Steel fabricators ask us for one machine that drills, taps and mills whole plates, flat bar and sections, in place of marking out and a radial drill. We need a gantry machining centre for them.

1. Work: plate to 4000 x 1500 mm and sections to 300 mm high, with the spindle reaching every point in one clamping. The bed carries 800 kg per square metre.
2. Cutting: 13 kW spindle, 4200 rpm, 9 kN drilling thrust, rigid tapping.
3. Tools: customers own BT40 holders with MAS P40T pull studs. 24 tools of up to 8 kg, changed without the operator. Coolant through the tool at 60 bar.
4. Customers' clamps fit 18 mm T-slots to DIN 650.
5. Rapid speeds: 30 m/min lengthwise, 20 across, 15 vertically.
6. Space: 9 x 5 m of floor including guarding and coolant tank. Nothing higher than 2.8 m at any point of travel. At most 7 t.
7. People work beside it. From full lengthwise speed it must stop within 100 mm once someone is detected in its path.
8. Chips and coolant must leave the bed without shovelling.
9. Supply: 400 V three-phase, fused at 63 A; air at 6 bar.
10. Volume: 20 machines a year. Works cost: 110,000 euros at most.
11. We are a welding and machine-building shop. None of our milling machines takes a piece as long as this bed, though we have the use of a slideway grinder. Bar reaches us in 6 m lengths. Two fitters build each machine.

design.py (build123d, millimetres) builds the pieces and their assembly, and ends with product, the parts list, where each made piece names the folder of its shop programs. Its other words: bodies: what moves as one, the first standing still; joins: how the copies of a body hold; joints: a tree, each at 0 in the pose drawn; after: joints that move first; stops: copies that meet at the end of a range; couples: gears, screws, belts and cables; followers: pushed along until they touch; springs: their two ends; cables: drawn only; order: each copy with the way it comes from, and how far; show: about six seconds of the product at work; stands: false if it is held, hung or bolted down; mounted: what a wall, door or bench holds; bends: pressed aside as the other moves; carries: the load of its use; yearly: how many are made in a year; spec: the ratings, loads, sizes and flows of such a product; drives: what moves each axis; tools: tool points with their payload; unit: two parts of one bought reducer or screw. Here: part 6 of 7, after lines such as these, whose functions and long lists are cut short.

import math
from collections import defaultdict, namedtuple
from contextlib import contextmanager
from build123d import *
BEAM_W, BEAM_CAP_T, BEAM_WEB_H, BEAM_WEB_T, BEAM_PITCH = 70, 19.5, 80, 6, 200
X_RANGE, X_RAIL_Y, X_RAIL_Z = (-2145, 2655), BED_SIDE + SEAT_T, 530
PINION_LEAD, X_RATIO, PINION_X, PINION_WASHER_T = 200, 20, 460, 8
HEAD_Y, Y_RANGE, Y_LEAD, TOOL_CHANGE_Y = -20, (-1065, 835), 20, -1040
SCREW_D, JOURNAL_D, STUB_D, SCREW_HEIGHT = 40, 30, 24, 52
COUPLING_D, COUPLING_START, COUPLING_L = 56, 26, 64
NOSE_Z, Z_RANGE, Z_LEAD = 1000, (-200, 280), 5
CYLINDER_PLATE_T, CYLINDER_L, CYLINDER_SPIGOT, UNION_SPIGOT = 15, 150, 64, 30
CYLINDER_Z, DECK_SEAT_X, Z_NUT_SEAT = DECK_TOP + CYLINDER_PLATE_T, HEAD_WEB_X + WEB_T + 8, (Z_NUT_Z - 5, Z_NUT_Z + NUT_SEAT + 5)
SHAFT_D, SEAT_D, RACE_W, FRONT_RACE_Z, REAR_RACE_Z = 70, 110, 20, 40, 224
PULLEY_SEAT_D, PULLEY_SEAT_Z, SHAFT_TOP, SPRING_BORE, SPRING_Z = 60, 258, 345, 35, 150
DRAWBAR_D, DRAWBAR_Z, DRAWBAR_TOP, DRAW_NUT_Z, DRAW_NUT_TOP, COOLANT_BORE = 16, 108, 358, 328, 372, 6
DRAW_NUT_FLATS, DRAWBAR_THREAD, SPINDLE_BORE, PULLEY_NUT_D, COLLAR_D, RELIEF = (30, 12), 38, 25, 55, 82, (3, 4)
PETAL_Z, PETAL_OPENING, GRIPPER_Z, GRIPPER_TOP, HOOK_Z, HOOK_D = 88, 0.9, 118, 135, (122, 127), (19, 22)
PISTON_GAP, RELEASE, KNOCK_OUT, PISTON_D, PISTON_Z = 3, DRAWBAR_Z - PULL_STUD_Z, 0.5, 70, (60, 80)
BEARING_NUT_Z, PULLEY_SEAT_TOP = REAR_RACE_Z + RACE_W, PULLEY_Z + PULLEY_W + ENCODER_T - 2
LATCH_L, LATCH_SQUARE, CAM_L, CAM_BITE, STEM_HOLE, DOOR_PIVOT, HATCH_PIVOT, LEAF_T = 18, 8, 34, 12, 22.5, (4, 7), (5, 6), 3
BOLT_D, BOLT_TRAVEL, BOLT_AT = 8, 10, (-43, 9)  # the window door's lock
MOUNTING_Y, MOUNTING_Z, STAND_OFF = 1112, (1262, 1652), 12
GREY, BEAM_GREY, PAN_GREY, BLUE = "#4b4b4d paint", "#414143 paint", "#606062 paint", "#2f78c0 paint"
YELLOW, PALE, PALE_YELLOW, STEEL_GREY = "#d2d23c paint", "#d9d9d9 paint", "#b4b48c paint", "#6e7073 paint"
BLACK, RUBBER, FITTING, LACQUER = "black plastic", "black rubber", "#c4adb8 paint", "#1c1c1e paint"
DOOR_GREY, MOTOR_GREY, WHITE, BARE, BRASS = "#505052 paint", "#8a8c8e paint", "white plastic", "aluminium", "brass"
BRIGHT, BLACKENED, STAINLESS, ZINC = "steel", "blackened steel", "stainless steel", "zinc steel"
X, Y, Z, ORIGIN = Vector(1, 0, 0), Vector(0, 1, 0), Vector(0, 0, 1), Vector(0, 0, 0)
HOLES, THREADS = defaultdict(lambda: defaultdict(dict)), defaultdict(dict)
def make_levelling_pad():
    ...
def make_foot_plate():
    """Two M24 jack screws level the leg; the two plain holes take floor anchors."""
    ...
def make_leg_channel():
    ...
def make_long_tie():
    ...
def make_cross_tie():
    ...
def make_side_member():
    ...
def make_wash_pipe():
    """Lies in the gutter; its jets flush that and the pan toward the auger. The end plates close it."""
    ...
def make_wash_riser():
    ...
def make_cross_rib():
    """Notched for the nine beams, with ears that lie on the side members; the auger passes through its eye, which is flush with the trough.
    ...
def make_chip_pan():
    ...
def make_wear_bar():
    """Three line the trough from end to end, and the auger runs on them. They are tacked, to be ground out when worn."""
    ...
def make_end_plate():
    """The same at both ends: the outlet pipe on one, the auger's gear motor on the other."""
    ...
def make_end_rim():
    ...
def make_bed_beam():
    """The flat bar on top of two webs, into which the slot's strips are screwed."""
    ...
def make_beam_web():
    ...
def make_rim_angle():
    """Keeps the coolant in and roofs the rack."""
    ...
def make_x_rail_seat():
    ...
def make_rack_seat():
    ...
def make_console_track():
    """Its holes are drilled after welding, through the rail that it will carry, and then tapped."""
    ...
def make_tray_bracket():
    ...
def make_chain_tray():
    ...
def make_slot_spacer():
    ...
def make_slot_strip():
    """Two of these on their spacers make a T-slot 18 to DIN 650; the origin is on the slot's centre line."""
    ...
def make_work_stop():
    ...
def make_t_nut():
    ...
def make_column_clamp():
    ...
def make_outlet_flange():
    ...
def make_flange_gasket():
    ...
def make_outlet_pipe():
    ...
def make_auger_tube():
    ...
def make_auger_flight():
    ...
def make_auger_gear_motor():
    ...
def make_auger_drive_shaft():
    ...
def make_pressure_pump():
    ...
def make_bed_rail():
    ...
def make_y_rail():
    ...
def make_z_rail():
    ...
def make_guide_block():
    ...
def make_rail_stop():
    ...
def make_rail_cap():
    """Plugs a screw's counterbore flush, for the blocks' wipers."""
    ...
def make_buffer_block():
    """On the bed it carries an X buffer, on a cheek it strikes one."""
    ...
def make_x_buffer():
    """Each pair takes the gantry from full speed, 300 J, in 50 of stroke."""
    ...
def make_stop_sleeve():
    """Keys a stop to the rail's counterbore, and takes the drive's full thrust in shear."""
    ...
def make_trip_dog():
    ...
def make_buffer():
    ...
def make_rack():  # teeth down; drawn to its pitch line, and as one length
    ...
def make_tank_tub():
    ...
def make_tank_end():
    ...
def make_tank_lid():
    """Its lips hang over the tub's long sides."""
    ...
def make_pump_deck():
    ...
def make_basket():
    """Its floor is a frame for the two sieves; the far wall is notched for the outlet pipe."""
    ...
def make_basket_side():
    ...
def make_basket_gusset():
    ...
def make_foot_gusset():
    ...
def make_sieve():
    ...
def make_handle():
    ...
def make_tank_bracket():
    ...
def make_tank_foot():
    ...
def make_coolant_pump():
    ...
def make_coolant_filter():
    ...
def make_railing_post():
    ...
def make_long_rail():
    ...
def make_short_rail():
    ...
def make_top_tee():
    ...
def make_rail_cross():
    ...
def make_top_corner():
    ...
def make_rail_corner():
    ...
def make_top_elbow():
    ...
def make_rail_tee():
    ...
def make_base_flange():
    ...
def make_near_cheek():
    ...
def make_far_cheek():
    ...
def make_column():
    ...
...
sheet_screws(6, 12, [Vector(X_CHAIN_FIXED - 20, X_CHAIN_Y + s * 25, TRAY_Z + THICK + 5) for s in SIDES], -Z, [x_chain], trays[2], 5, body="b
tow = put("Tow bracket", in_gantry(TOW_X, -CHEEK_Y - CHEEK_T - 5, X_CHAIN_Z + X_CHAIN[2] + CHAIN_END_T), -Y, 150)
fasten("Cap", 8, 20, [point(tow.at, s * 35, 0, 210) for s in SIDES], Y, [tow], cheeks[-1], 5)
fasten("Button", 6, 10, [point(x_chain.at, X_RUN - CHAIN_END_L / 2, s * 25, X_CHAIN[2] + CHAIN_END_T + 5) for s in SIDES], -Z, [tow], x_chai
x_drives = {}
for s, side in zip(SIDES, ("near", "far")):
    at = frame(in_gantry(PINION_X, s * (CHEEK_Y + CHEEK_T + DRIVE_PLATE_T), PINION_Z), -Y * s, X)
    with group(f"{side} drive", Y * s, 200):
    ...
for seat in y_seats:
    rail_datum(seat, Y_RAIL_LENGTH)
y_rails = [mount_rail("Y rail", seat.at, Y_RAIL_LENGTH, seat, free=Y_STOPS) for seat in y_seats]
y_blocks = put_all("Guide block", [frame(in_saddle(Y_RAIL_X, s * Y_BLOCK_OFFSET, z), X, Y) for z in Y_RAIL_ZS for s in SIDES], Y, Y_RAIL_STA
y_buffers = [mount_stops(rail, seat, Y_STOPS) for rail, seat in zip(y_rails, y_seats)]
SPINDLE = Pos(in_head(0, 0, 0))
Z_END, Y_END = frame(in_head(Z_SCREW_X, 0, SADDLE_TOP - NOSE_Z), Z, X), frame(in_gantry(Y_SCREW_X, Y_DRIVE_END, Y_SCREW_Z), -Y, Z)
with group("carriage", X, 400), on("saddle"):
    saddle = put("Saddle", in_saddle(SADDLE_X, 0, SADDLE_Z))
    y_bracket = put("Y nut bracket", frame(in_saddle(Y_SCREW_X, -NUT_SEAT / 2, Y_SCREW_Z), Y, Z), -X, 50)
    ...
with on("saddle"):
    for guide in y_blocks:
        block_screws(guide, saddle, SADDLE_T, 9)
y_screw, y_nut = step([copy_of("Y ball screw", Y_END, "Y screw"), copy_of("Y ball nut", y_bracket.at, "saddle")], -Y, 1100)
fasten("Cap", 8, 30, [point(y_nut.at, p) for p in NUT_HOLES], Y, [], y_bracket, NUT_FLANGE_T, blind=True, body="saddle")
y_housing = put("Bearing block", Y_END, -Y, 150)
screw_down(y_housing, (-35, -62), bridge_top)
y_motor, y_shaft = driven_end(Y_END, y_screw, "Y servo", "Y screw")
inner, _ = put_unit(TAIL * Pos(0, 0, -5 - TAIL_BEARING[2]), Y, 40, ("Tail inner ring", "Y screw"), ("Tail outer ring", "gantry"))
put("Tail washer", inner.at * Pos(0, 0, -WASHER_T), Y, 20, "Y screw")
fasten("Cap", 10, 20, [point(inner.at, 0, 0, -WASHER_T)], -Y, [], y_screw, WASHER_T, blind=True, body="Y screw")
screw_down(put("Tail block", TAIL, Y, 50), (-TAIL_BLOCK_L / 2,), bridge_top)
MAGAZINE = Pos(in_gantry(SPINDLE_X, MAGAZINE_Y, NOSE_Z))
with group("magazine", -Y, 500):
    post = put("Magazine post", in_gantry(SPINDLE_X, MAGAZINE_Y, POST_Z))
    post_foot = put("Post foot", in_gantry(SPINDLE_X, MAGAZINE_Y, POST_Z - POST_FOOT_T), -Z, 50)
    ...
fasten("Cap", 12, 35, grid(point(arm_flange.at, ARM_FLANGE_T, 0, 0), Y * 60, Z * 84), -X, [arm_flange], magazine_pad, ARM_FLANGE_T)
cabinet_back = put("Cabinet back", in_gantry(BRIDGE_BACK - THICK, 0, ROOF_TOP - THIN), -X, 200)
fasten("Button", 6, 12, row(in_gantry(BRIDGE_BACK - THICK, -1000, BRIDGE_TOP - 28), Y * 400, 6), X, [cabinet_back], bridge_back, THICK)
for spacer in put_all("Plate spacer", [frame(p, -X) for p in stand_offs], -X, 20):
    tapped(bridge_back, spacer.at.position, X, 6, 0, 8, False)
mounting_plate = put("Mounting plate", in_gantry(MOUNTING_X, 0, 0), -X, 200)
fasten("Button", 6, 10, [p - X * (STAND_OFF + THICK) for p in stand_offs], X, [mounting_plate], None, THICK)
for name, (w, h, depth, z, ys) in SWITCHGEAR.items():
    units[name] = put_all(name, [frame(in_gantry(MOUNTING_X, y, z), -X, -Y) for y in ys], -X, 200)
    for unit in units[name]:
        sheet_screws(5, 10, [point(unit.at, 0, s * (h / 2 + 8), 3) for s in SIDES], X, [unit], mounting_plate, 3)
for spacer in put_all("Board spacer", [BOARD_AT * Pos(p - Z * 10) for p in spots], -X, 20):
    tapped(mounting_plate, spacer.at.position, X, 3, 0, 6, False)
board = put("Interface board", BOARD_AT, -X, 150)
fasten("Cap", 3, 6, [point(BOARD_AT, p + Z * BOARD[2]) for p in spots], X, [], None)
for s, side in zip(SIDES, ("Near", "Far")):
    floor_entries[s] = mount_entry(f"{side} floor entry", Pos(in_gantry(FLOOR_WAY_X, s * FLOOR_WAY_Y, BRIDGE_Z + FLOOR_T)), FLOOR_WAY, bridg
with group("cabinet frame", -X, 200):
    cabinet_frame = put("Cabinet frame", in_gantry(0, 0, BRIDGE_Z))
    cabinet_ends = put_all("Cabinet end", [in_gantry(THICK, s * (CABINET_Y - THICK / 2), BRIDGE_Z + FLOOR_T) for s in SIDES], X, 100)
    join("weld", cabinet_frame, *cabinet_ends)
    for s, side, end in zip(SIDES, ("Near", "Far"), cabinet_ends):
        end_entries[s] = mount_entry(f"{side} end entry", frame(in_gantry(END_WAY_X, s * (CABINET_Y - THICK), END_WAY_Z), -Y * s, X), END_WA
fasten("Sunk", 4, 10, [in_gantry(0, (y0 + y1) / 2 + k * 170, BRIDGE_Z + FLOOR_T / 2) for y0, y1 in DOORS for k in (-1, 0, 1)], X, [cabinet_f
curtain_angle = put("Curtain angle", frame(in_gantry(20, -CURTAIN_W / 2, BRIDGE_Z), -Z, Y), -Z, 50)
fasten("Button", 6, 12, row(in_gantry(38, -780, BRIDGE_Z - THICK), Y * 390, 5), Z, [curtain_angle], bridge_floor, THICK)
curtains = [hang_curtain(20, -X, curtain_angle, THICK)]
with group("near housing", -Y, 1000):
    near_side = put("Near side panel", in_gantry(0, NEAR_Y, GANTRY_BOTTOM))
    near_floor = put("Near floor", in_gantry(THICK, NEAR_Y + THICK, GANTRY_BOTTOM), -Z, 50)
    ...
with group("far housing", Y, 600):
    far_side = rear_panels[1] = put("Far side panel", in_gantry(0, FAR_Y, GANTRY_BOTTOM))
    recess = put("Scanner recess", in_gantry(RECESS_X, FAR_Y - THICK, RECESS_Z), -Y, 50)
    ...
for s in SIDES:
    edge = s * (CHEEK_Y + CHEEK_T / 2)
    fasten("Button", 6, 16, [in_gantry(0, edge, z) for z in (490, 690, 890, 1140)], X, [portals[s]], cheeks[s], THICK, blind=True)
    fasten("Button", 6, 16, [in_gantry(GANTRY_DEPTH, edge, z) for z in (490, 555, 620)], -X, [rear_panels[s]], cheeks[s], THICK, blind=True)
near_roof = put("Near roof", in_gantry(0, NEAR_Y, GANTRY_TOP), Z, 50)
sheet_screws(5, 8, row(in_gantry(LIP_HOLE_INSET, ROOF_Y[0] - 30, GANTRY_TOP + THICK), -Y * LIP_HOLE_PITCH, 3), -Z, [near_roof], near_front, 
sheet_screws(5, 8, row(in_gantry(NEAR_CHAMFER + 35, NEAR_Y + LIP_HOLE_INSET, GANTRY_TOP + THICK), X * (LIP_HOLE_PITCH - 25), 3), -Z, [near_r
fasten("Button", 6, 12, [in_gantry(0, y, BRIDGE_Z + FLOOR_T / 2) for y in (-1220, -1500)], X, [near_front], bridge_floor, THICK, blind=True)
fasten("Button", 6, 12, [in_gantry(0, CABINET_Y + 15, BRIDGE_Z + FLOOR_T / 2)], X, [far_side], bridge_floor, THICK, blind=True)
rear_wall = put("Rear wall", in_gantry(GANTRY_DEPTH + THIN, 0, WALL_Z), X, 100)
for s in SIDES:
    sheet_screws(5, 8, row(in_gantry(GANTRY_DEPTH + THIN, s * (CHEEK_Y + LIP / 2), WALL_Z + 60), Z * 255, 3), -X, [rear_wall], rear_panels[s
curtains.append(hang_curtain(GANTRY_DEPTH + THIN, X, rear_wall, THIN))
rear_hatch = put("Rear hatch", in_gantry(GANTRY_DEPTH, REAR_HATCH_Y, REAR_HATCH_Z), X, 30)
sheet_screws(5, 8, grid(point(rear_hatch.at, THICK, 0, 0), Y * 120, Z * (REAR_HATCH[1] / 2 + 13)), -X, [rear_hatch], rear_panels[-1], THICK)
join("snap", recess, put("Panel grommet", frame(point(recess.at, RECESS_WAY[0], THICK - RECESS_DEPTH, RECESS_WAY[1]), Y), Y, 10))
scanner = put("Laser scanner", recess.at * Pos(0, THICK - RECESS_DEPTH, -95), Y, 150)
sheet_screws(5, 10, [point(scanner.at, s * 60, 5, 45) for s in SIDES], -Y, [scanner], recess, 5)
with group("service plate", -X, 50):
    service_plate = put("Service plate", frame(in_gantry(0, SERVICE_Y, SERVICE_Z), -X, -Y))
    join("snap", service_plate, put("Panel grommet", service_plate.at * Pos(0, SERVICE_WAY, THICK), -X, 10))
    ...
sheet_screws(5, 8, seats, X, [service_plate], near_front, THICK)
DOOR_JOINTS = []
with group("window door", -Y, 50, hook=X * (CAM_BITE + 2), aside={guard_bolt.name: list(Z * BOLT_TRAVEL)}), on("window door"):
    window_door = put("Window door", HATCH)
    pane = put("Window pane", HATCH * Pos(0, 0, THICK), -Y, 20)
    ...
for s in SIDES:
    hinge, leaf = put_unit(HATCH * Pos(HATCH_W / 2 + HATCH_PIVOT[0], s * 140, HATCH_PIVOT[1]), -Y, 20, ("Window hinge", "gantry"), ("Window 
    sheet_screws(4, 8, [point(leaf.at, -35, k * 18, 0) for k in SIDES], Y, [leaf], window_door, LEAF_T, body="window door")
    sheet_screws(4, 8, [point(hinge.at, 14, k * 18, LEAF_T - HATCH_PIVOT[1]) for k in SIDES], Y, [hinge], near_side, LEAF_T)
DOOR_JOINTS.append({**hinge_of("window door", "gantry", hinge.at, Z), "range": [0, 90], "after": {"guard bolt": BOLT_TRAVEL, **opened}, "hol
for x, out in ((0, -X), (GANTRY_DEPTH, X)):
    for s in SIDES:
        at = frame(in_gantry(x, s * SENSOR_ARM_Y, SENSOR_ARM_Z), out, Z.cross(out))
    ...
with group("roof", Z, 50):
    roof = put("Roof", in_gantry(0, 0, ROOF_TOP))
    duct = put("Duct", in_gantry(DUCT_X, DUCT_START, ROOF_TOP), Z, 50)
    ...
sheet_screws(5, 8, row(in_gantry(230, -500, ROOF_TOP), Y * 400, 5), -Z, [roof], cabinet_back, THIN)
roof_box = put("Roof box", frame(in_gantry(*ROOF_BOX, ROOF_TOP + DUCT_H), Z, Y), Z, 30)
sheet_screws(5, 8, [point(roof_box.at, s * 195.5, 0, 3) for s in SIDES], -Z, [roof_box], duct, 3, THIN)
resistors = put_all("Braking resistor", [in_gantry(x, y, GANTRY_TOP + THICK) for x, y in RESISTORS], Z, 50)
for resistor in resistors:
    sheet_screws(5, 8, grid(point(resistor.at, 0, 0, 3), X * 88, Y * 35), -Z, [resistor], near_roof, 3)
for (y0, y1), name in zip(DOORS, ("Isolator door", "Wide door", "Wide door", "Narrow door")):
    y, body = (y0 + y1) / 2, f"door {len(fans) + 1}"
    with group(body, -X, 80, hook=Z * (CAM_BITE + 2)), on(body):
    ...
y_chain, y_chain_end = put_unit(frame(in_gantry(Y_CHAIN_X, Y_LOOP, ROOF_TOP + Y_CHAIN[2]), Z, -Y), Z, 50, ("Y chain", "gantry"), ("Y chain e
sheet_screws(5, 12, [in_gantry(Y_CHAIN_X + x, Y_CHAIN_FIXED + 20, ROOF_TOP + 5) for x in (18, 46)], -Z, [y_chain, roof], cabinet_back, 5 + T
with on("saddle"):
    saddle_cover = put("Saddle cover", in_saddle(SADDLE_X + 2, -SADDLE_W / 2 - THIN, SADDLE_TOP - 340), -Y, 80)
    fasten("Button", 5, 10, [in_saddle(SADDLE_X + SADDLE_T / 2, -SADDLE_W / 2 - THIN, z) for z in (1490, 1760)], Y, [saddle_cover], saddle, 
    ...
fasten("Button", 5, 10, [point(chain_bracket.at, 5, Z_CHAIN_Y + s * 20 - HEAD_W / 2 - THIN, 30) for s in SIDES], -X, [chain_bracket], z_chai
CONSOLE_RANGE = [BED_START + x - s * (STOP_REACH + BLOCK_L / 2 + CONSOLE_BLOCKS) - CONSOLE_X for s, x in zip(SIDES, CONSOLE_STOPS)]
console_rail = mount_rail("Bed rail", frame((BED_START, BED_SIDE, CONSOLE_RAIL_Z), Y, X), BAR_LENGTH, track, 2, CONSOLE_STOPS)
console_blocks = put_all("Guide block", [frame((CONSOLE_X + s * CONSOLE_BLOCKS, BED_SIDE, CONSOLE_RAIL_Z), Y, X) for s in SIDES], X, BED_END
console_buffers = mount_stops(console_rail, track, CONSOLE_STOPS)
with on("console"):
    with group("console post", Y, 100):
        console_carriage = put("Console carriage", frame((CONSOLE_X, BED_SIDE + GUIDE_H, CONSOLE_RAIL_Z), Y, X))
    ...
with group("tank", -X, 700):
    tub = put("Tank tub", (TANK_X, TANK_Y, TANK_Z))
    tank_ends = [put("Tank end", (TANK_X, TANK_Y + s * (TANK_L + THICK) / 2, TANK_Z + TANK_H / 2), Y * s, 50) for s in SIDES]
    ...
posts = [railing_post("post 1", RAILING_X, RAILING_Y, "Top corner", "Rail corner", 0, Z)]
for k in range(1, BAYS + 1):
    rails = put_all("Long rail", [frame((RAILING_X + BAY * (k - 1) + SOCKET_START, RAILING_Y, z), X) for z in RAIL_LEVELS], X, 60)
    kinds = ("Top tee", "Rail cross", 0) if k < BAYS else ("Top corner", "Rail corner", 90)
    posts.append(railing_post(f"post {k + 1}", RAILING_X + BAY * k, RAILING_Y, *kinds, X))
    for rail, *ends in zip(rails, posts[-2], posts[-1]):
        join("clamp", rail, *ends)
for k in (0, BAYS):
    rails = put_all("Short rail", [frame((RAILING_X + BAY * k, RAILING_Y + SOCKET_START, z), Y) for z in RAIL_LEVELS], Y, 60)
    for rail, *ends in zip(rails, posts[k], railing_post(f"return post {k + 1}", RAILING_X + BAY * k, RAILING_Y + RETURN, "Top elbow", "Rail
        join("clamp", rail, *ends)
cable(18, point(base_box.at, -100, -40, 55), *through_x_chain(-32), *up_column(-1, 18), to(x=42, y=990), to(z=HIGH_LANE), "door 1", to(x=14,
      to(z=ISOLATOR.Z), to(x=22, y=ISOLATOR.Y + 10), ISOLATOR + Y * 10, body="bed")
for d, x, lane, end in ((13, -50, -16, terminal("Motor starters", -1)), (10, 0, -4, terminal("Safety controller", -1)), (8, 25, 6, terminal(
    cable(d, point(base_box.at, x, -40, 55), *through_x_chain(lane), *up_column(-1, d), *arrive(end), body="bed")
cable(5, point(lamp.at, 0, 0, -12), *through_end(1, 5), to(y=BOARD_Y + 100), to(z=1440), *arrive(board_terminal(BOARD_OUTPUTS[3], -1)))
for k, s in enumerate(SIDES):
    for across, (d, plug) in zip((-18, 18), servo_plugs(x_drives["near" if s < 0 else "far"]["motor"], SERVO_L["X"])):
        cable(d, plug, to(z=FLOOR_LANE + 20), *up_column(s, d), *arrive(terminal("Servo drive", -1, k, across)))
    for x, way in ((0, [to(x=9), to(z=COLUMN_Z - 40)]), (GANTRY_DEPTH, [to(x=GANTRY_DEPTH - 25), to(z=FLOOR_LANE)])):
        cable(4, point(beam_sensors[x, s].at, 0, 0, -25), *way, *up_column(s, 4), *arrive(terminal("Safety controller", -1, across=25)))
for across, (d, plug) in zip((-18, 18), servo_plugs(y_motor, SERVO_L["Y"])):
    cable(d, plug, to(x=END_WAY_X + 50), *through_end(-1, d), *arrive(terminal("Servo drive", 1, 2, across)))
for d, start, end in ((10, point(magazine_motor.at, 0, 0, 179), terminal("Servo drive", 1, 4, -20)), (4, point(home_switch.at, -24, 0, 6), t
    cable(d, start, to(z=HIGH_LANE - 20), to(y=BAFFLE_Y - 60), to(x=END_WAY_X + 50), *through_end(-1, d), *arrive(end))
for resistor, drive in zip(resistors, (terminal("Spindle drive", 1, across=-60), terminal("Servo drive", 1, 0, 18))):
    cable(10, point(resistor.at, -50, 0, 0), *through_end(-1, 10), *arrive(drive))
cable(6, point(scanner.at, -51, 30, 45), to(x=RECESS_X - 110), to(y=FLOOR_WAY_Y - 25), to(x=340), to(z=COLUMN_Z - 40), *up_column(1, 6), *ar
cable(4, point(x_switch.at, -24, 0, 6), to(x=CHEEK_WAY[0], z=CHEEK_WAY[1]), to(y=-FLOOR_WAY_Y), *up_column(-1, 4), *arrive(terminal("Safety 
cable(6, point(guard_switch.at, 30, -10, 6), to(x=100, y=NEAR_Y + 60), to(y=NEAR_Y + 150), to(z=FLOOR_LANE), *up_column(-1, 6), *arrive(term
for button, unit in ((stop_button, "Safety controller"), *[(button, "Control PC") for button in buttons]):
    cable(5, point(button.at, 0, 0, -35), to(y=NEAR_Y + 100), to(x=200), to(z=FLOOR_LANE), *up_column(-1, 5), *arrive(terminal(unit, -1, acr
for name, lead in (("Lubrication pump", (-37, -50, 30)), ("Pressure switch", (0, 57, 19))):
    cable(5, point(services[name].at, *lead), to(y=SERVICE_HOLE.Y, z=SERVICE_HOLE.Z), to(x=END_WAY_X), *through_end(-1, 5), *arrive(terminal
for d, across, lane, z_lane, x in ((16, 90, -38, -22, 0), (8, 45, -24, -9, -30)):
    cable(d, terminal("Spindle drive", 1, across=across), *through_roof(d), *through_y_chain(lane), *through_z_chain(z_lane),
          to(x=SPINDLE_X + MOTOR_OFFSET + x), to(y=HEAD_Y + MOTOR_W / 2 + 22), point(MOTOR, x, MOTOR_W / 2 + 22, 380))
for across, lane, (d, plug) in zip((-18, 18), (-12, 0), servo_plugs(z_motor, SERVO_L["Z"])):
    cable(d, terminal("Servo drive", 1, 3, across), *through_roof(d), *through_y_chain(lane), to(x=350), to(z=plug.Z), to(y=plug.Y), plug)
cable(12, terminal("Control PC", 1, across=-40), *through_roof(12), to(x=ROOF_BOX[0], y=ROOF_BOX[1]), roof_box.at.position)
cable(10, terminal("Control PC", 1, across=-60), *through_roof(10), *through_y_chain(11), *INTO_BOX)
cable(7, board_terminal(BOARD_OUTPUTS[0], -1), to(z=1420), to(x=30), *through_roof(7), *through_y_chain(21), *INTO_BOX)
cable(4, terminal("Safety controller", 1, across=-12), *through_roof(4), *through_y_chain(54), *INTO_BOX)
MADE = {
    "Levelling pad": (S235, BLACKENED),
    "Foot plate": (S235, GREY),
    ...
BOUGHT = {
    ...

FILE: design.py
    "Wide door seal": ("self-adhesive hollow door seal 12 x 20.5, 2400 long", RUBBER, 190, "rubber EPDM"),
    "Narrow door seal": ("self-adhesive hollow door seal 12 x 20.5, 2100 long", RUBBER, 170, "rubber EPDM"),
    "Near end entry": ("membrane cable entry plate IP65, 12 ways", BLACK, 60),
    "Far end entry": ("membrane cable entry plate IP65, 12 ways", BLACK, 60),
    "Near floor entry": ("membrane cable entry plate IP65, 20 ways", BLACK, 80),
    "Far floor entry": ("membrane cable entry plate IP65, 20 ways", BLACK, 80),
    "Roof entry": ("membrane cable entry plate IP65, 18 ways", BLACK, 85),
    "Hose trim": ("self-adhesive edge trim, 310 long", RUBBER, 8, "rubber EPDM"),
    "Trunk trim": ("self-adhesive edge trim, 430 long", RUBBER, 11, "rubber EPDM"),
    "Panel grommet": ("open grommet for a hole of 32 in 3 mm sheet", RUBBER, 4, "rubber EPDM"),
    "Filter fan": ("reversible cabinet filter fan IP54 24 V 8 W, 70 m3/h, 120 x 140", BLACK, 350),
    "Isolator": ("main switch 3-pole 63 A 400 V, door mounted, lockable", BLACK, 320),
    "Mains filter": ("three-phase mains filter 400 V 55 A", BARE, 2000),
    "Breakers": ("circuit breakers 3-pole 400 V: 50 A main, 4 A control", PALE, 800),
    "Branch breakers": ("circuit breakers 3-pole 400 V: 40 A spindle, 16 A axes, 6 A pumps", PALE, 1100),
    "Fuse module": ("electronic fuse module 24 V, eight channels of 1 to 6 A", PALE, 250),
    "Contactor": ("safety contactor 3-pole 50 A 400 V, 24 V coil", STEEL_GREY, 900),
    "Motor starters": ("three motor starters 400 V with overload relays, 1 to 4 A, 24 V coils", PALE, 1500),
    "Earth bar": ("earth terminal bar, 16 ways, to 16 mm2", BRASS, 350),
    "Power supply": ("power supply 400 V to 24 V 20 A", BARE, 1300),
    "Spindle drive": ("spindle drive 400 V 15 kW, 32 A, 48 A peak, EtherCAT, safe stop 1, safe torque off, safe standstill", LACQUER, 9000),
    "Servo drive": ("servo drive 400 V 3 kW, 12 A, 28 A peak, EtherCAT, safe stop 1, safe torque off, safe standstill, safe brake control 24 V 2 A", LACQUER, 2700),
    "Safety controller": ("two-channel safety controller 24 V, PL e, with delayed outputs and standstill relay", YELLOW, 450),
    "Control PC": ("fanless industrial PC 24 V 60 W with EtherCAT motion control, I/O, and an HDBaseT sender for video and USB", STEEL_GREY, 3000),
    "Board spacer": ("hexagon spacer M3 x 10, male and female", BRASS, 2),
    "Plate spacer": ("hexagon spacer M6 x 12, male and female", STAINLESS, 7),
    "Roof box": ("junction box 375 x 125 x 105 with terminals", PALE, 2200),
    "Base box": ("junction box 300 x 80 x 110 with 400 V mains terminals, earth bar and plugs", PALE, 1800),
    "Saddle box": ("junction box 225 x 80 x 90 with signal terminals and plugs", PALE, 1100),
    "Braking resistor": ("braking resistor 30 ohm 1.5 kW in a perforated cage", LACQUER, 4000),
    "Signal lamp": ("signal lamp 24 V LED, three colours, M22 stem", WHITE, 150),
    "Push button": ("push button 22 mm, 24 V, one make contact", BLACK, 40),
    "Stop button": ("emergency stop button 22 mm, latching, two break contacts", "#7a1814 plastic", 70),
    "Panel nut": ("panel nut M22 x 1.5", BLACK, 4),
    "Laser scanner": ("safety laser scanner 24 V, 275 degrees, two outputs", YELLOW, 1500),
    "Lubrication pump": ("central lubrication pump 24 V, 2 l, with level switch", PALE, 2600),
    "Air unit": ("air filter regulator G1/4, 6 bar, with gauge", BLACK, 450),
    "Pressure switch": ("air pressure switch 24 V, 1 to 10 bar", PALE, 250),
    "Window hinge": ("cranked hinge 60 long, with stop at 90 degrees", BLACK, 30),
    "Window hinge leaf": ("cranked hinge 60 long, with stop at 90 degrees", BLACK, 30),
    "Guard switch": ("coded solenoid interlock 24 V, spring to lock, 1 kN, two channels", BLACK, 130),
    "Guard bolt": ("coded solenoid interlock 24 V, spring to lock, 1 kN, two channels", STAINLESS, 16),
    "Guard keeper": ("coded keeper for a solenoid interlock", BLACK, 45),
    "Beam sensor": ("single-beam safety light barrier 24 V, M12 barrel, sender or receiver", BLACK, 30),
    "X chain": ("closed energy chain 100 x 45, radius 90, with end brackets", "#6a6b6d plastic", 6500, "PA6-GF30"),
    "X chain end": ("closed energy chain 100 x 45, radius 90, with end brackets", BLACK, 60, "PA6-GF30"),
    "Y chain": ("energy chain 130 x 35, radius 95, with end brackets", BLACK, 2300, "PA6-GF30"),
    "Y chain end": ("energy chain 130 x 35, radius 95, with end brackets", BLACK, 80, "PA6-GF30"),
    "Z chain": ("energy chain 80 x 35, radius 85, with end brackets", BLACK, 1100, "PA6-GF30"),
    "Z chain end": ("energy chain 80 x 35, radius 85, with end brackets", BLACK, 45, "PA6-GF30"),
    "Console chain": ("closed energy chain 50 x 25, radius 50, with end brackets", BLACK, 1900, "PA6-GF30"),
    "Console chain end": ("closed energy chain 50 x 25, radius 50, with end brackets", BLACK, 30, "PA6-GF30"),
    "Touch screen": ("22 inch touch monitor 24 V, panel mounted, with HDBaseT receiver and USB port", BLACK, 5500),
    "Keyboard": ("sealed industrial keyboard, USB", BLACK, 900),
    "Stop station": ("control station with two-channel emergency stop, start and reset buttons, 24 V", BLUE, 600),
    "Nut M5": ("ISO4032 M5", ZINC, 0),
    "Nut M8": ("ISO4032 M8", BLACKENED, 0),
    "Nut M10": ("ISO4032 M10", ZINC, 0),
    "Locking nut M8": ("ISO7040 M8", ZINC, 0),
    "Clinch nut M4": ("CLINCH M4", ZINC, 0),
    "Clinch nut M5": ("CLINCH M5", ZINC, 0),
    "Clinch nut M6": ("CLINCH M6", ZINC, 0),
}


def copies(piece, shape):
    return [copy.at * shape for copy in COPIES[piece]]


if __name__ == "__main__":
    assembly = Compound(children=[
        *copies("Levelling pad", make_levelling_pad()),  # Levelling pad
        *copies("Foot plate", make_foot_plate()),  # Foot plate
        *copies("Leg channel", make_leg_channel()),  # Leg channel
        *copies("Long tie", make_long_tie()),  # Long tie
        *copies("Cross tie", make_cross_tie()),  # Cross tie
        *copies("Side member", make_side_member()),  # Side member
        *copies("Wash pipe", make_wash_pipe()),  # Wash pipe
        *copies("Wash riser", make_wash_riser()),  # Wash riser
        *copies("Cross rib", make_cross_rib()),  # Cross rib
        *copies("Chip pan", make_chip_pan()),  # Chip pan
        *copies("Wear bar", make_wear_bar()),  # Wear bar
        *copies("End plate", make_end_plate()),  # End plate
        *copies("End rim", make_end_rim()),  # End rim
        *copies("Bed beam", make_bed_beam()),  # Bed beam
        *copies("Beam web", make_beam_web()),  # Beam web
        *copies("Rim angle", make_rim_angle()),  # Rim angle
        *copies("X rail seat", make_x_rail_seat()),  # X rail seat
        *copies("Rack seat", make_rack_seat()),  # Rack seat
        *copies("Console track", make_console_track()),  # Console track
        *copies("Tray bracket", make_tray_bracket()),  # Tray bracket
        *copies("Chain tray", make_chain_tray()),  # Chain tray
        *copies("Slot spacer", make_slot_spacer()),  # Slot spacer
        *copies("Slot strip", make_slot_strip()),  # Slot strip
        *copies("Work stop", make_work_stop()),  # Work stop
        *copies("Outlet flange", make_outlet_flange()),  # Outlet flange
        *copies("Flange gasket", make_flange_gasket()),  # Flange gasket
        *copies("Outlet pipe", make_outlet_pipe()),  # Outlet pipe
        *copies("Auger tube", make_auger_tube()),  # Auger tube
        *copies("Rail stop", make_rail_stop()),  # Rail stop
        *copies("Buffer block", make_buffer_block()),  # Buffer block
        *copies("Stop sleeve", make_stop_sleeve()),  # Stop sleeve
        *copies("Trip dog", make_trip_dog()),  # Trip dog
        *copies("Buffer", make_buffer()),  # Buffer
        *copies("Tank tub", make_tank_tub()),  # Tank tub
        *copies("Tank end", make_tank_end()),  # Tank end
        *copies("Tank lid", make_tank_lid()),  # Tank lid
        *copies("Pump deck", make_pump_deck()),  # Pump deck
        *copies("Basket", make_basket()),  # Basket
        *copies("Basket side", make_basket_side()),  # Basket side
        *copies("Basket gusset", make_basket_gusset()),  # Basket gusset
        *copies("Foot gusset", make_foot_gusset()),  # Foot gusset
        *copies("Handle", make_handle()),  # Handle
        *copies("Tank bracket", make_tank_bracket()),  # Tank bracket
        *copies("Railing post", make_railing_post()),  # Railing post
        *copies("Long rail", make_long_rail()),  # Long rail
        *copies("Short rail", make_short_rail()),  # Short rail
        *copies("Near cheek", make_near_cheek()),  # Near cheek
        *copies("Far cheek", make_far_cheek()),  # Far cheek
        *copies("Column", make_column()),  # Column
        *copies("Column cap", make_column_cap()),  # Column cap
        *copies("Arm pad", make_arm_pad()),  # Arm pad
        *copies("Bridge floor", make_bridge_floor()),  # Bridge floor
        *copies("Bridge face", make_bridge_face()),  # Bridge face
        *copies("Bridge back", make_bridge_back()),  # Bridge back
        *copies("Bridge top", make_bridge_top()),  # Bridge top
        *copies("Bridge web", make_bridge_web()),  # Bridge web
        *copies("Bridge diagonal", make_bridge_diagonal()),  # Bridge diagonal
        *copies("Y rail seat", make_y_rail_seat()),  # Y rail seat
        *copies("Magazine pad", make_magazine_pad()),  # Magazine pad
        *copies("Tow bracket", make_tow_bracket()),  # Tow bracket
        *copies("Drive plate", make_drive_plate()),  # Drive plate
        *copies("Pinion washer", make_pinion_washer()),  # Pinion washer
        *copies("Bearing block", make_bearing_block()),  # Bearing block
        *copies("Tail block", make_tail_block()),  # Tail block
        *copies("Tail washer", make_tail_washer()),  # Tail washer
        *copies("Lantern", make_lantern()),  # Lantern
        *copies("Y nut bracket", make_y_nut_bracket()),  # Y nut bracket
        *copies("Z nut bracket", make_z_nut_bracket()),  # Z nut bracket
        *copies("Saddle", make_saddle()),  # Saddle
        *copies("Saddle cover", make_saddle_cover()),  # Saddle cover
        *copies("Mast foot", make_mast_foot()),  # Mast foot
        *copies("Mast", make_mast()),  # Mast
        *copies("Mast arm", make_mast_arm()),  # Mast arm
        *copies("Head floor", make_head_floor()),  # Head floor
        *copies("Head side", make_head_side()),  # Head side
        *copies("Rail bar", make_rail_bar()),  # Rail bar
        *copies("Head web", make_head_web()),  # Head web
        *copies("Head deck", make_head_deck()),  # Head deck
        *copies("Z trip dog", make_z_trip_dog()),  # Z trip dog
        *copies("Head back", make_head_back()),  # Head back
        *copies("Head tie", make_head_tie()),  # Head tie
        *copies("Head cover", make_head_cover()),  # Head cover
        *copies("Head side cover", make_head_side_cover()),  # Head side cover
        *copies("Belt guard", make_belt_guard()),  # Belt guard
        *copies("Chain bracket", make_chain_bracket()),  # Chain bracket
        *copies("Motor plate", make_motor_plate()),  # Motor plate
        *copies("Motor cover", make_motor_cover()),  # Motor cover
        *copies("Pulley flange", make_pulley_flange()),  # Pulley flange
        *copies("Spindle shaft", make_spindle_shaft()),  # Spindle shaft
        *copies("Drive key", make_drive_key()),  # Drive key
        *copies("Cartridge", make_cartridge()),  # Cartridge
        *copies("Front cap", make_front_cap()),  # Front cap
        *copies("Front ring", make_front_ring()),  # Front ring
        *copies("Rear cap", make_rear_cap()),  # Rear cap
        *copies("Bearing spacer", make_bearing_spacer()),  # Bearing spacer
        *copies("Drawbar", make_drawbar()),  # Drawbar
        *copies("Drawbar nut", make_drawbar_nut()),  # Drawbar nut
        *copies("Cylinder plate", make_cylinder_plate()),  # Cylinder plate
        *copies("Magazine disc", make_magazine_disc()),  # Magazine disc
        *copies("Post foot", make_post_foot()),  # Post foot
        *copies("Magazine post", make_magazine_post()),  # Magazine post
        *copies("Magazine arm", make_magazine_arm()),  # Magazine arm
        *copies("Arm flange", make_arm_flange()),  # Arm flange
        *copies("Cabinet frame", make_cabinet_frame()),  # Cabinet frame
        *copies("Cabinet end", make_cabinet_end()),  # Cabinet end
        *copies("Cabinet back", make_cabinet_back()),  # Cabinet back
        *copies("Mounting plate", make_mounting_plate()),  # Mounting plate
        *copies("Wide door", make_wide_door()),  # Wide door
        *copies("Narrow door", make_narrow_door()),  # Narrow door
        *copies("Isolator door", make_isolator_door()),  # Isolator door
        *copies("Interface board", make_interface_board()),  # Interface board
        *copies("Roof", make_roof()),  # Roof
        *copies("Duct", make_duct()),  # Duct
        *copies("Duct end", make_duct_end()),  # Duct end
        *copies("Portal panel", make_portal_panel()),  # Portal panel
        *copies("Far deflector", make_far_deflector()),  # Far deflector
        *copies("Near deflector", make_near_deflector()),  # Near deflector
        *copies("Near front panel", make_near_front_panel()),  # Near front panel
        *copies("Near side panel", make_near_side_panel()),  # Near side panel
        *copies("Near rear panel", make_near_rear_panel()),  # Near rear panel
        *copies("Rear hatch", make_rear_hatch()),  # Rear hatch
        *copies("Near floor", make_near_floor()),  # Near floor
        *copies("Near roof", make_near_roof()),  # Near roof
        *copies("Baffle", make_baffle()),  # Baffle
        *copies("Far side panel", make_far_side_panel()),  # Far side panel
        *copies("Scanner recess", make_scanner_recess()),  # Scanner recess
        *copies("Recess side", make_recess_side()),  # Recess side
        *copies("Rear wall", make_rear_wall()),  # Rear wall
        *copies("Curtain angle", make_curtain_angle()),  # Curtain angle
        *copies("Curtain", make_curtain()),  # Curtain
        *copies("Curtain bar", make_curtain_bar()),  # Curtain bar
        *copies("Service plate", make_service_plate()),  # Service plate
        *copies("Window door", make_window_door()),  # Window door
        *copies("Window pane", make_window_pane()),  # Window pane
        *copies("Window frame", make_window_frame()),  # Window frame
        *copies("Sensor arm foot", make_sensor_arm_foot()),  # Sensor arm foot
        *copies("Sensor arm", make_sensor_arm()),  # Sensor arm
        *copies("Arm cap", make_arm_cap()),  # Arm cap
        *copies("Arm flag", make_arm_flag()),  # Arm flag
        *copies("Console carriage", make_console_carriage()),  # Console carriage
        *copies("Console post", make_console_post()),  # Console post
        *copies("Console flange", make_console_flange()),  # Console flange
        *copies("Keyboard shelf", make_keyboard_shelf()),  # Keyboard shelf
        *copies("Console bar", make_console_bar()),  # Console bar
        *copies("Console housing", make_console_housing()),  # Console housing
        *copies("Console cover", make_console_cover()),  # Console cover
        *copies("T-nut", make_t_nut()),  # T-nut

        *copies("Column clamp", make_column_clamp()),  # Column clamp
        *copies("Auger flight", make_auger_flight()),  # Auger flight
        *copies("Auger gear motor", make_auger_gear_motor()),  # Auger gear motor
        *copies("Auger drive shaft", make_auger_drive_shaft()),  # Auger drive shaft
        *copies("Pressure pump", make_pressure_pump()),  # Pressure pump
        *copies("Bed rail", make_bed_rail()),  # Bed rail
        *copies("Y rail", make_y_rail()),  # Y rail
        *copies("Z rail", make_z_rail()),  # Z rail
        *copies("Guide block", make_guide_block()),  # Guide block
        *copies("Rail cap", make_rail_cap()),  # Rail cap
        *copies("X buffer", make_x_buffer()),  # X buffer
        *copies("Rack", make_rack()),  # Rack
        *copies("Sieve", make_sieve()),  # Sieve
        *copies("Tank foot", make_tank_foot()),  # Tank foot
        *copies("Coolant pump", make_coolant_pump()),  # Coolant pump
        *copies("Coolant filter", make_coolant_filter()),  # Coolant filter
        *copies("Top tee", make_top_tee()),  # Top tee
        *copies("Rail cross", make_rail_cross()),  # Rail cross
        *copies("Top corner", make_top_corner()),  # Top corner
        *copies("Rail corner", make_rail_corner()),  # Rail corner
        *copies("Top elbow", make_top_elbow()),  # Top elbow
        *copies("Rail tee", make_rail_tee()),  # Rail tee
        *copies("Base flange", make_base_flange()),  # Base flange
        *copies("Dowel", make_dowel()),  # Dowel
        *copies("Short dowel", make_short_dowel()),  # Short dowel
        *copies("Datum pin", make_datum_pin()),  # Datum pin
        *copies("Reducer", make_reducer()),  # Reducer
        *copies("Reducer output", make_reducer_output()),  # Reducer output
        *copies("Reducer input", make_reducer_input()),  # Reducer input
        *copies("Pinion", make_pinion()),  # Pinion
        *copies("Servo", make_servo()),  # Servo
        *copies("Y servo", make_y_servo()),  # Y servo
        *copies("Brake servo", make_brake_servo()),  # Brake servo
        *copies("Servo shaft", make_servo_shaft()),  # Servo shaft
        *copies("Y servo shaft", make_servo_shaft()),  # Y servo shaft
        *copies("Brake servo shaft", make_servo_shaft()),  # Brake servo shaft
        *copies("Thrust inner ring", make_thrust_inner_ring()),  # Thrust inner ring
        *copies("Thrust outer ring", make_thrust_outer_ring()),  # Thrust outer ring
        *copies("Tail inner ring", make_tail_inner_ring()),  # Tail inner ring
        *copies("Tail outer ring", make_tail_outer_ring()),  # Tail outer ring
        *copies("Screw lock nut", make_screw_lock_nut()),  # Screw lock nut
        *copies("Y ball screw", make_y_ball_screw()),  # Y ball screw
        *copies("Z ball screw", make_z_ball_screw()),  # Z ball screw
        *copies("Y ball nut", make_ball_nut()),  # Y ball nut
        *copies("Z ball nut", make_ball_nut()),  # Z ball nut
        *copies("Coupling", make_coupling()),  # Coupling
        *copies("Proximity switch", make_proximity_switch()),  # Proximity switch
        *copies("Oil distributor", make_oil_distributor()),  # Oil distributor
        *copies("Grommet", make_grommet()),  # Grommet
        *copies("Washer M10", make_washer_m10()),  # Washer M10
        *copies("Spindle motor", make_spindle_motor()),  # Spindle motor
        *copies("Spindle motor shaft", make_spindle_motor_shaft()),  # Spindle motor shaft
        *copies("Belt", make_belt()),  # Belt
        *copies("Motor pulley", make_motor_pulley()),  # Motor pulley
        *copies("Spindle pulley", make_spindle_pulley()),  # Spindle pulley
        *copies("Pulley key", make_pulley_key()),  # Pulley key
        *copies("Front inner ring", make_spindle_inner_ring()),  # Front inner ring
        *copies("Rear inner ring", make_spindle_inner_ring()),  # Rear inner ring
        *copies("Front outer ring", make_spindle_outer_ring()),  # Front outer ring
        *copies("Rear outer ring", make_spindle_outer_ring()),  # Rear outer ring
        *copies("Bearing lock nut", make_bearing_lock_nut()),  # Bearing lock nut
        *copies("Pulley lock nut", make_pulley_lock_nut()),  # Pulley lock nut
        *copies("Encoder wheel", make_encoder_wheel()),  # Encoder wheel
        *copies("Encoder head", make_encoder_head()),  # Encoder head
        *copies("Disc springs", make_disc_springs()),  # Disc springs
        *copies("Gripper", make_gripper()),  # Gripper
        *copies("Gripper petal", make_gripper_petal()),  # Gripper petal
        *copies("Gripper tube", make_gripper_tube()),  # Gripper tube
        *copies("O-ring", make_o_ring()),  # O-ring
        *copies("Tool", make_tool()),  # Tool
        *copies("Release cylinder", make_release_cylinder()),  # Release cylinder
        *copies("Release piston", make_release_piston()),  # Release piston
        *copies("Rotary union", make_rotary_union()),  # Rotary union
        *copies("Union rotor", make_union_rotor()),  # Union rotor
        *copies("Booster", make_booster()),  # Booster
        *copies("Coolant valves", make_coolant_valves()),  # Coolant valves
        *copies("Flood nozzle", make_flood_nozzle()),  # Flood nozzle
        *copies("Purge fitting", make_purge_fitting()),  # Purge fitting
        *copies("Fork", make_fork()),  # Fork
        *copies("Fork spring", make_fork_spring()),  # Fork spring
        *copies("Magazine drive", make_magazine_drive()),  # Magazine drive
        *copies("Magazine drive flange", make_magazine_drive_flange()),  # Magazine drive flange
        *copies("Door hinge", make_door_hinge()),  # Door hinge
        *copies("Door hinge leaf", make_door_hinge_leaf()),  # Door hinge leaf
        *copies("Latch housing", make_latch_housing()),  # Latch housing
        *copies("Latch insert", make_latch_insert()),  # Latch insert
        *copies("Door cam", make_door_cam()),  # Door cam
        *copies("Window cam", make_window_cam()),  # Window cam
        *copies("Earth stud", make_earth_stud()),  # Earth stud
        *copies("Wide door seal", make_wide_door_seal()),  # Wide door seal
        *copies("Narrow door seal", make_narrow_door_seal()),  # Narrow door seal
        *copies("Near end entry", make_near_end_entry()),  # Near end entry
        *copies("Far end entry", make_far_end_entry()),  # Far end entry
        *copies("Near floor entry", make_near_floor_entry()),  # Near floor entry
        *copies("Far floor entry", make_far_floor_entry()),  # Far floor entry
        *copies("Roof entry", make_roof_entry()),  # Roof entry
        *copies("Hose trim", make_hose_trim()),  # Hose trim
        *copies("Trunk trim", make_trunk_trim()),  # Trunk trim
        *copies("Panel grommet", make_panel_grommet()),  # Panel grommet
        *copies("Filter fan", make_filter_fan()),  # Filter fan
        *copies("Isolator", make_isolator()),  # Isolator
        *copies("Mains filter", make_mains_filter()),  # Mains filter
        *copies("Breakers", make_breakers()),  # Breakers
        *copies("Branch breakers", make_branch_breakers()),  # Branch breakers
        *copies("Fuse module", make_fuse_module()),  # Fuse module
        *copies("Contactor", make_contactor()),  # Contactor
        *copies("Motor starters", make_motor_starters()),  # Motor starters
        *copies("Earth bar", make_earth_bar()),  # Earth bar
        *copies("Power supply", make_power_supply()),  # Power supply
        *copies("Spindle drive", make_spindle_drive()),  # Spindle drive
        *copies("Servo drive", make_servo_drive()),  # Servo drive
        *copies("Safety controller", make_safety_controller()),  # Safety controller
        *copies("Control PC", make_control_pc()),  # Control PC
        *copies("Board spacer", make_board_spacer()),  # Board spacer
        *copies("Plate spacer", make_plate_spacer()),  # Plate spacer
        *copies("Roof box", make_roof_box()),  # Roof box
        *copies("Base box", make_base_box()),  # Base box
        *copies("Saddle box", make_saddle_box()),  # Saddle box
        *copies("Braking resistor", make_braking_resistor()),  # Braking resistor
        *copies("Signal lamp", make_signal_lamp()),  # Signal lamp
        *copies("Push button", make_push_button()),  # Push button
        *copies("Stop button", make_stop_button()),  # Stop button
        *copies("Panel nut", make_panel_nut()),  # Panel nut
        *copies("Laser scanner", make_laser_scanner()),  # Laser scanner
        *copies("Lubrication pump", make_lubrication_pump()),  # Lubrication pump
        *copies("Air unit", make_air_unit()),  # Air unit
        *copies("Pressure switch", make_pressure_switch()),  # Pressure switch
        *copies("Window hinge", make_window_hinge()),  # Window hinge
        *copies("Window hinge leaf", make_window_hinge_leaf()),  # Window hinge leaf
        *copies("Guard switch", make_guard_switch()),  # Guard switch
        *copies("Guard bolt", make_guard_bolt()),  # Guard bolt
        *copies("Guard keeper", make_guard_keeper()),  # Guard keeper
        *copies("Beam sensor", make_beam_sensor()),  # Beam sensor
        *copies("X chain", make_x_chain()),  # X chain
        *copies("X chain end", make_x_chain_end()),  # X chain end
        *copies("Y chain", make_y_chain()),  # Y chain
        *copies("Y chain end", make_y_chain_end()),  # Y chain end
        *copies("Z chain", make_z_chain()),  # Z chain
        *copies("Z chain end", make_z_chain_end()),  # Z chain end
        *copies("Console chain", make_console_chain()),  # Console chain
        *copies("Console chain end", make_console_chain_end()),  # Console chain end
        *copies("Touch screen", make_touch_screen()),  # Touch screen
        *copies("Keyboard", make_keyboard()),  # Keyboard
        *copies("Stop station", make_stop_station()),  # Stop station
        *copies("Nut M5", make_nut_m5()),  # Nut M5
        *copies("Nut M8", make_nut_m8()),  # Nut M8
        *copies("Nut M10", make_nut_m10()),  # Nut M10
        *copies("Locking nut M8", make_locking_nut_m8()),  # Locking nut M8
        *copies("Clinch nut M4", make_clinch_nut_m4()),  # Clinch nut M4
        *copies("Clinch nut M5", make_clinch_nut_m5()),  # Clinch nut M5
        *copies("Clinch nut M6", make_clinch_nut_m6()),  # Clinch nut M6
        *copies("Button screw M4x6", make_button_screw(4, 6)),  # Button screw M4x6
        *copies("Button screw M4x8", make_button_screw(4, 8)),  # Button screw M4x8
        *copies("Button screw M4x10", make_button_screw(4, 10)),  # Button screw M4x10
        *copies("Button screw M4x12", make_button_screw(4, 12)),  # Button screw M4x12
        *copies("Button screw M5x8", make_button_screw(5, 8)),  # Button screw M5x8
        *copies("Button screw M5x10", make_button_screw(5, 10)),  # Button screw M5x10
        *copies("Button screw M5x12", make_button_screw(5, 12)),  # Button screw M5x12
        *copies("Button screw M5x16", make_button_screw(5, 16)),  # Button screw M5x16
        *copies("Button screw M6x10", make_button_screw(6, 10)),  # Button screw M6x10
        *copies("Button screw M6x12", make_button_screw(6, 12)),  # Button screw M6x12
        *copies("Button screw M6x16", make_button_screw(6, 16)),  # Button screw M6x16
        *copies("Cap screw M3x6", make_cap_screw(3, 6)),  # Cap screw M3x6
        *copies("Cap screw M4x16", make_cap_screw(4, 16)),  # Cap screw M4x16
        *copies("Cap screw M4x25", make_cap_screw(4, 25)),  # Cap screw M4x25
        *copies("Cap screw M5x16", make_cap_screw(5, 16)),  # Cap screw M5x16
        *copies("Cap screw M5x25", make_cap_screw(5, 25)),  # Cap screw M5x25
        *copies("Cap screw M5x30", make_cap_screw(5, 30)),  # Cap screw M5x30
        *copies("Cap screw M5x35", make_cap_screw(5, 35)),  # Cap screw M5x35
        *copies("Cap screw M6x8", make_cap_screw(6, 8)),  # Cap screw M6x8
        *copies("Cap screw M6x12", make_cap_screw(6, 12)),  # Cap screw M6x12
        *copies("Cap screw M6x16", make_cap_screw(6, 16)),  # Cap screw M6x16
        *copies("Cap screw M6x20", make_cap_screw(6, 20)),  # Cap screw M6x20
        *copies("Cap screw M6x25", make_cap_screw(6, 25)),  # Cap screw M6x25
        *copies("Cap screw M6x30", make_cap_screw(6, 30)),  # Cap screw M6x30
        *copies("Cap screw M8x16", make_cap_screw(8, 16)),  # Cap screw M8x16
        *copies("Cap screw M8x20", make_cap_screw(8, 20)),  # Cap screw M8x20
        *copies("Cap screw M8x25", make_cap_screw(8, 25)),  # Cap screw M8x25
        *copies("Cap screw M8x30", make_cap_screw(8, 30)),  # Cap screw M8x30
        *copies("Cap screw M8x35", make_cap_screw(8, 35)),  # Cap screw M8x35
        *copies("Cap screw M8x45", make_cap_screw(8, 45)),  # Cap screw M8x45
        *copies("Cap screw M8x55", make_cap_screw(8, 55)),  # Cap screw M8x55
        *copies("Cap screw M8x130", make_cap_screw(8, 130)),  # Cap screw M8x130
        *copies("Cap screw M10x20", make_cap_screw(10, 20)),  # Cap screw M10x20
        *copies("Cap screw M10x25", make_cap_screw(10, 25)),  # Cap screw M10x25
        *copies("Cap screw M10x30", make_cap_screw(10, 30)),  # Cap screw M10x30
        *copies("Cap screw M10x35", make_cap_screw(10, 35)),  # Cap screw M10x35
        *copies("Cap screw M10x40", make_cap_screw(10, 40)),  # Cap screw M10x40
        *copies("Cap screw M10x100", make_cap_screw(10, 100)),  # Cap screw M10x100
        *copies("Cap screw M12x25", make_cap_screw(12, 25)),  # Cap screw M12x25
        *copies("Cap screw M12x35", make_cap_screw(12, 35)),  # Cap screw M12x35
        *copies("Cap screw M16x40", make_cap_screw(16, 40)),  # Cap screw M16x40
        *copies("Cap screw M16x45", make_cap_screw(16, 45)),  # Cap screw M16x45
        *copies("Cap screw M16x50", make_cap_screw(16, 50)),  # Cap screw M16x50
        *copies("Grub screw M5x6", make_grub_screw(5, 6)),  # Grub screw M5x6
        *copies("Grub screw M24x30", make_grub_screw(24, 30)),  # Grub screw M24x30
        *copies("Sunk screw M4x10", make_sunk_screw(4, 10)),  # Sunk screw M4x10
        *copies("Sunk screw M10x25", make_sunk_screw(10, 25)),  # Sunk screw M10x25
        *copies("Sunk screw M10x50", make_sunk_screw(10, 50)),  # Sunk screw M10x50
    ])


def thread(d, pitch, z0, z1, male=True):
    return {"male": male, "d": d, "pitch": pitch, "from": [0, 0, z0], "to": [0, 0, z1]}


def stops_of(joint, ends, buffers, guides):
    return [{"joint": joint, "at": end, "between": [guide.name, buffer.name]} for end, buffer, guide in zip(ends, buffers, (guides[0], guides[-1]))]


def thrust(torque, lead, ratio=1):
    """Newtons on a slide, from a motor's torque in N m and the travel of one turn of the screw or pinion."""
    return round(torque * ratio * 2000 * math.pi / lead * 0.9, -1)


SERVO_RATED, Y_SERVO_RATED = 7.96, 12.7
BED_LOAD, DRILL_THRUST, COOLANT_BAR = 68000, 9000, 60  # newtons, for 800 kg a square metre; newtons; bar through the spindle
pieces = dict(SCREWS)
for name, (material, finish) in MADE.items():
    pieces[name] = {"folder": name.lower().replace(" ", "_"), "material": material, "finish": finish}
for name, (order, finish, grams, *material) in BOUGHT.items():
    pieces[name] = {"bought": order, "finish": finish, **({"grams": grams} if grams else {}), **({"material": material[0]} if material else {})}
    if grams and THREADS[name]:
        pieces[name]["threads"] = list(THREADS[name].values())
for name, threads in {
    "Tank foot": [thread(10, 1.5, 85, 18)],
    "Y ball screw": [thread(JOURNAL_D, 1.5, 3, COUPLING_START - 4)],
    "Z ball screw": [thread(JOURNAL_D, 1.5, 3, COUPLING_START - 4)],
    "Screw lock nut": [thread(JOURNAL_D, 1.5, 0, 16, False)],
    "Bearing lock nut": [thread(SHAFT_D, 2, 0, 12, False)],
    "Pulley lock nut": [thread(PULLEY_NUT_D, 2, 0, 11, False)],
    "Spindle shaft": [thread(SHAFT_D, 2, BEARING_NUT_Z - 1, PULLEY_SEAT_Z), thread(PULLEY_NUT_D, 2, PULLEY_SEAT_TOP + RELIEF[1], SHAFT_TOP)],
    "Drawbar": [thread(DRAWBAR_D, 1.5, 0, DRAWBAR_THREAD), thread(DRAWBAR_D, 1.5, DRAWBAR_TOP - DRAWBAR_Z - DRAWBAR_THREAD, DRAWBAR_TOP - DRAWBAR_Z)],
    "Drawbar nut": [thread(DRAWBAR_D, 1.5, 0, DRAW_NUT_TOP - DRAW_NUT_Z, False)],
    "Gripper": [thread(DRAWBAR_D, 1.5, GRIPPER_Z, GRIPPER_TOP, False)],
    "X buffer": [thread(10, 1.5, 0, -20)],
    "Purge fitting": [thread(5, 0.8, 0, -4)],
    "Plate spacer": [thread(6, 1, 0, -8), thread(6, 1, STAND_OFF, 2, False)],
    "Stop button": [thread(22, 1.5, 0, -14)],
    "Union rotor": [thread(DRAWBAR_D, 1.5, DRAWBAR_TOP - CYLINDER_Z - CYLINDER_L, DRAW_NUT_TOP + 2 - CYLINDER_Z - CYLINDER_L)],
    "Board spacer": [thread(3, 0.5, 0, -6), thread(3, 0.5, 10, 2, False)],
    "Latch housing": [thread(22, 1.5, 0, 0.1 - LATCH_L)],
    "Signal lamp": [thread(22, 1.5, 0, -12)],
    "Push button": [thread(22, 1.5, 0, -14)],
    "Panel nut": [thread(22, 1.5, 0, 6, False)],
    "Beam sensor": [thread(12, 1, 0, -25)],
}.items():
    pieces[name]["threads"] = [*threads, *THREADS[name].values()]
pieces["Curtain"]["flexible"] = pieces["Fork spring"]["flexible"] = True

product = {
    "name": "Moving-gantry drilling, tapping and milling centre",
    "yearly": 20,
    "pieces": pieces,

    "bodies": dict(BODIES),
    "joins": JOINS,
    "joints": [
        {"name": "X", "type": "slide", "on": "bed", "moves": "gantry", "at": list(x_blocks[-1][1].at.position), "axis": list(X), "range": list(X_RANGE)},
        {"name": "Y", "type": "slide", "on": "gantry", "moves": "saddle", "at": list(y_blocks[0].at.position), "axis": list(Y), "range": list(Y_RANGE)},
        # At the bottom of its stroke the tool is through the work, between two beams
        {"name": "Z", "type": "slide", "on": "saddle", "moves": "head", "at": list(z_blocks[0].at.position), "axis": list(Z), "range": list(Z_RANGE), "after": {"Y": BEAM_PITCH / 2 - HEAD_Y}},
        hinge_of("spindle", "head", SPINDLE, -Z),
        hinge_of("magazine", "gantry", MAGAZINE, Z),
        hinge_of("auger", "bed", auger_shaft.at, X),
        {"name": "console", "type": "slide", "on": "bed", "moves": "console", "at": list(console_blocks[0].at.position), "axis": list(X), "range": CONSOLE_RANGE},
        {"name": "release", "type": "slide", "on": "head", "moves": "release", "at": list(piston.at.position), "axis": list(-Z), "range": [0, PISTON_GAP + RELEASE]},
        {"name": "drawbar", "type": "slide", "on": "spindle", "moves": "drawbar", "at": list(draw_nut.at.position), "axis": list(-Z), "range": [0, RELEASE]},
        {"name": "guard bolt", "type": "slide", "on": "gantry", "moves": "guard bolt", "at": list(point(guard_bolt.at, 0, *BOLT_AT)), "axis": list(Z), "range": [0, BOLT_TRAVEL]},
        hinge_of("spindle rotor", "head", MOTOR, -Z),
        hinge_of("Y screw", "gantry", Y_END, Y),
        hinge_of("Z screw", "saddle", Z_END, Z),
        *[hinge_of(f"{side} pinion", "gantry", drive["pinion"].at, Y) for side, drive in x_drives.items()],
        *[hinge_of(f"{side} rotor", "gantry", drive["shaft"].at, X) for side, drive in x_drives.items()],
        *DOOR_JOINTS,
    ],
    "stops": [
        *stops_of("X", X_RANGE, x_buffers[-1], strikers[-1]),
        *stops_of("Y", Y_RANGE, y_buffers[0], y_blocks[:2]),
        *stops_of("Z", Z_RANGE[::-1], z_buffers[:2], z_blocks[:2]),
        *stops_of("console", CONSOLE_RANGE, console_buffers, console_blocks),
        *stops_of("drawbar", (0, RELEASE), [spindle_tool] * 2, [petals[0], drawbar]),
        *stops_of("release", (0,), [cylinder], [piston]),
        *stops_of("guard bolt", (0, BOLT_TRAVEL), [guard_switch] * 2, [guard_bolt]),
    ],
    "followers": [{"joint": "drawbar", "between": [draw_nut.name, piston.name], "toward": -1}],
    "springs": [{"copy": disc_springs.name, "from": ["spindle", list(in_head(0, 0, SPRING_Z))], "to": ["drawbar", list(in_head(0, 0, DRAW_NUT_Z))]}],
    "couples": [
        *[{"follows": f"{side} pinion", "drive": "X", "ratio": -360 / PINION_LEAD, "between": [d["pinion"].name, d["rack"].name], "unit": True} for side, d in x_drives.items()],
        *[{"follows": f"{side} rotor", "drive": f"{side} pinion", "ratio": X_RATIO, "between": [d["hub"].name, d["output"].name], "unit": True} for side, d in x_drives.items()],
        {"follows": "Y screw", "drive": "Y", "ratio": -360 / Y_LEAD, "between": [y_screw.name, y_nut.name], "unit": True},
        {"follows": "Z screw", "drive": "Z", "ratio": -360 / Z_LEAD, "between": [z_screw.name, z_nut.name], "unit": True},
        {"follows": "spindle rotor", "drive": "spindle", "between": [motor_pulley.name, spindle_pulley.name], "belt": belt.name},
    ],
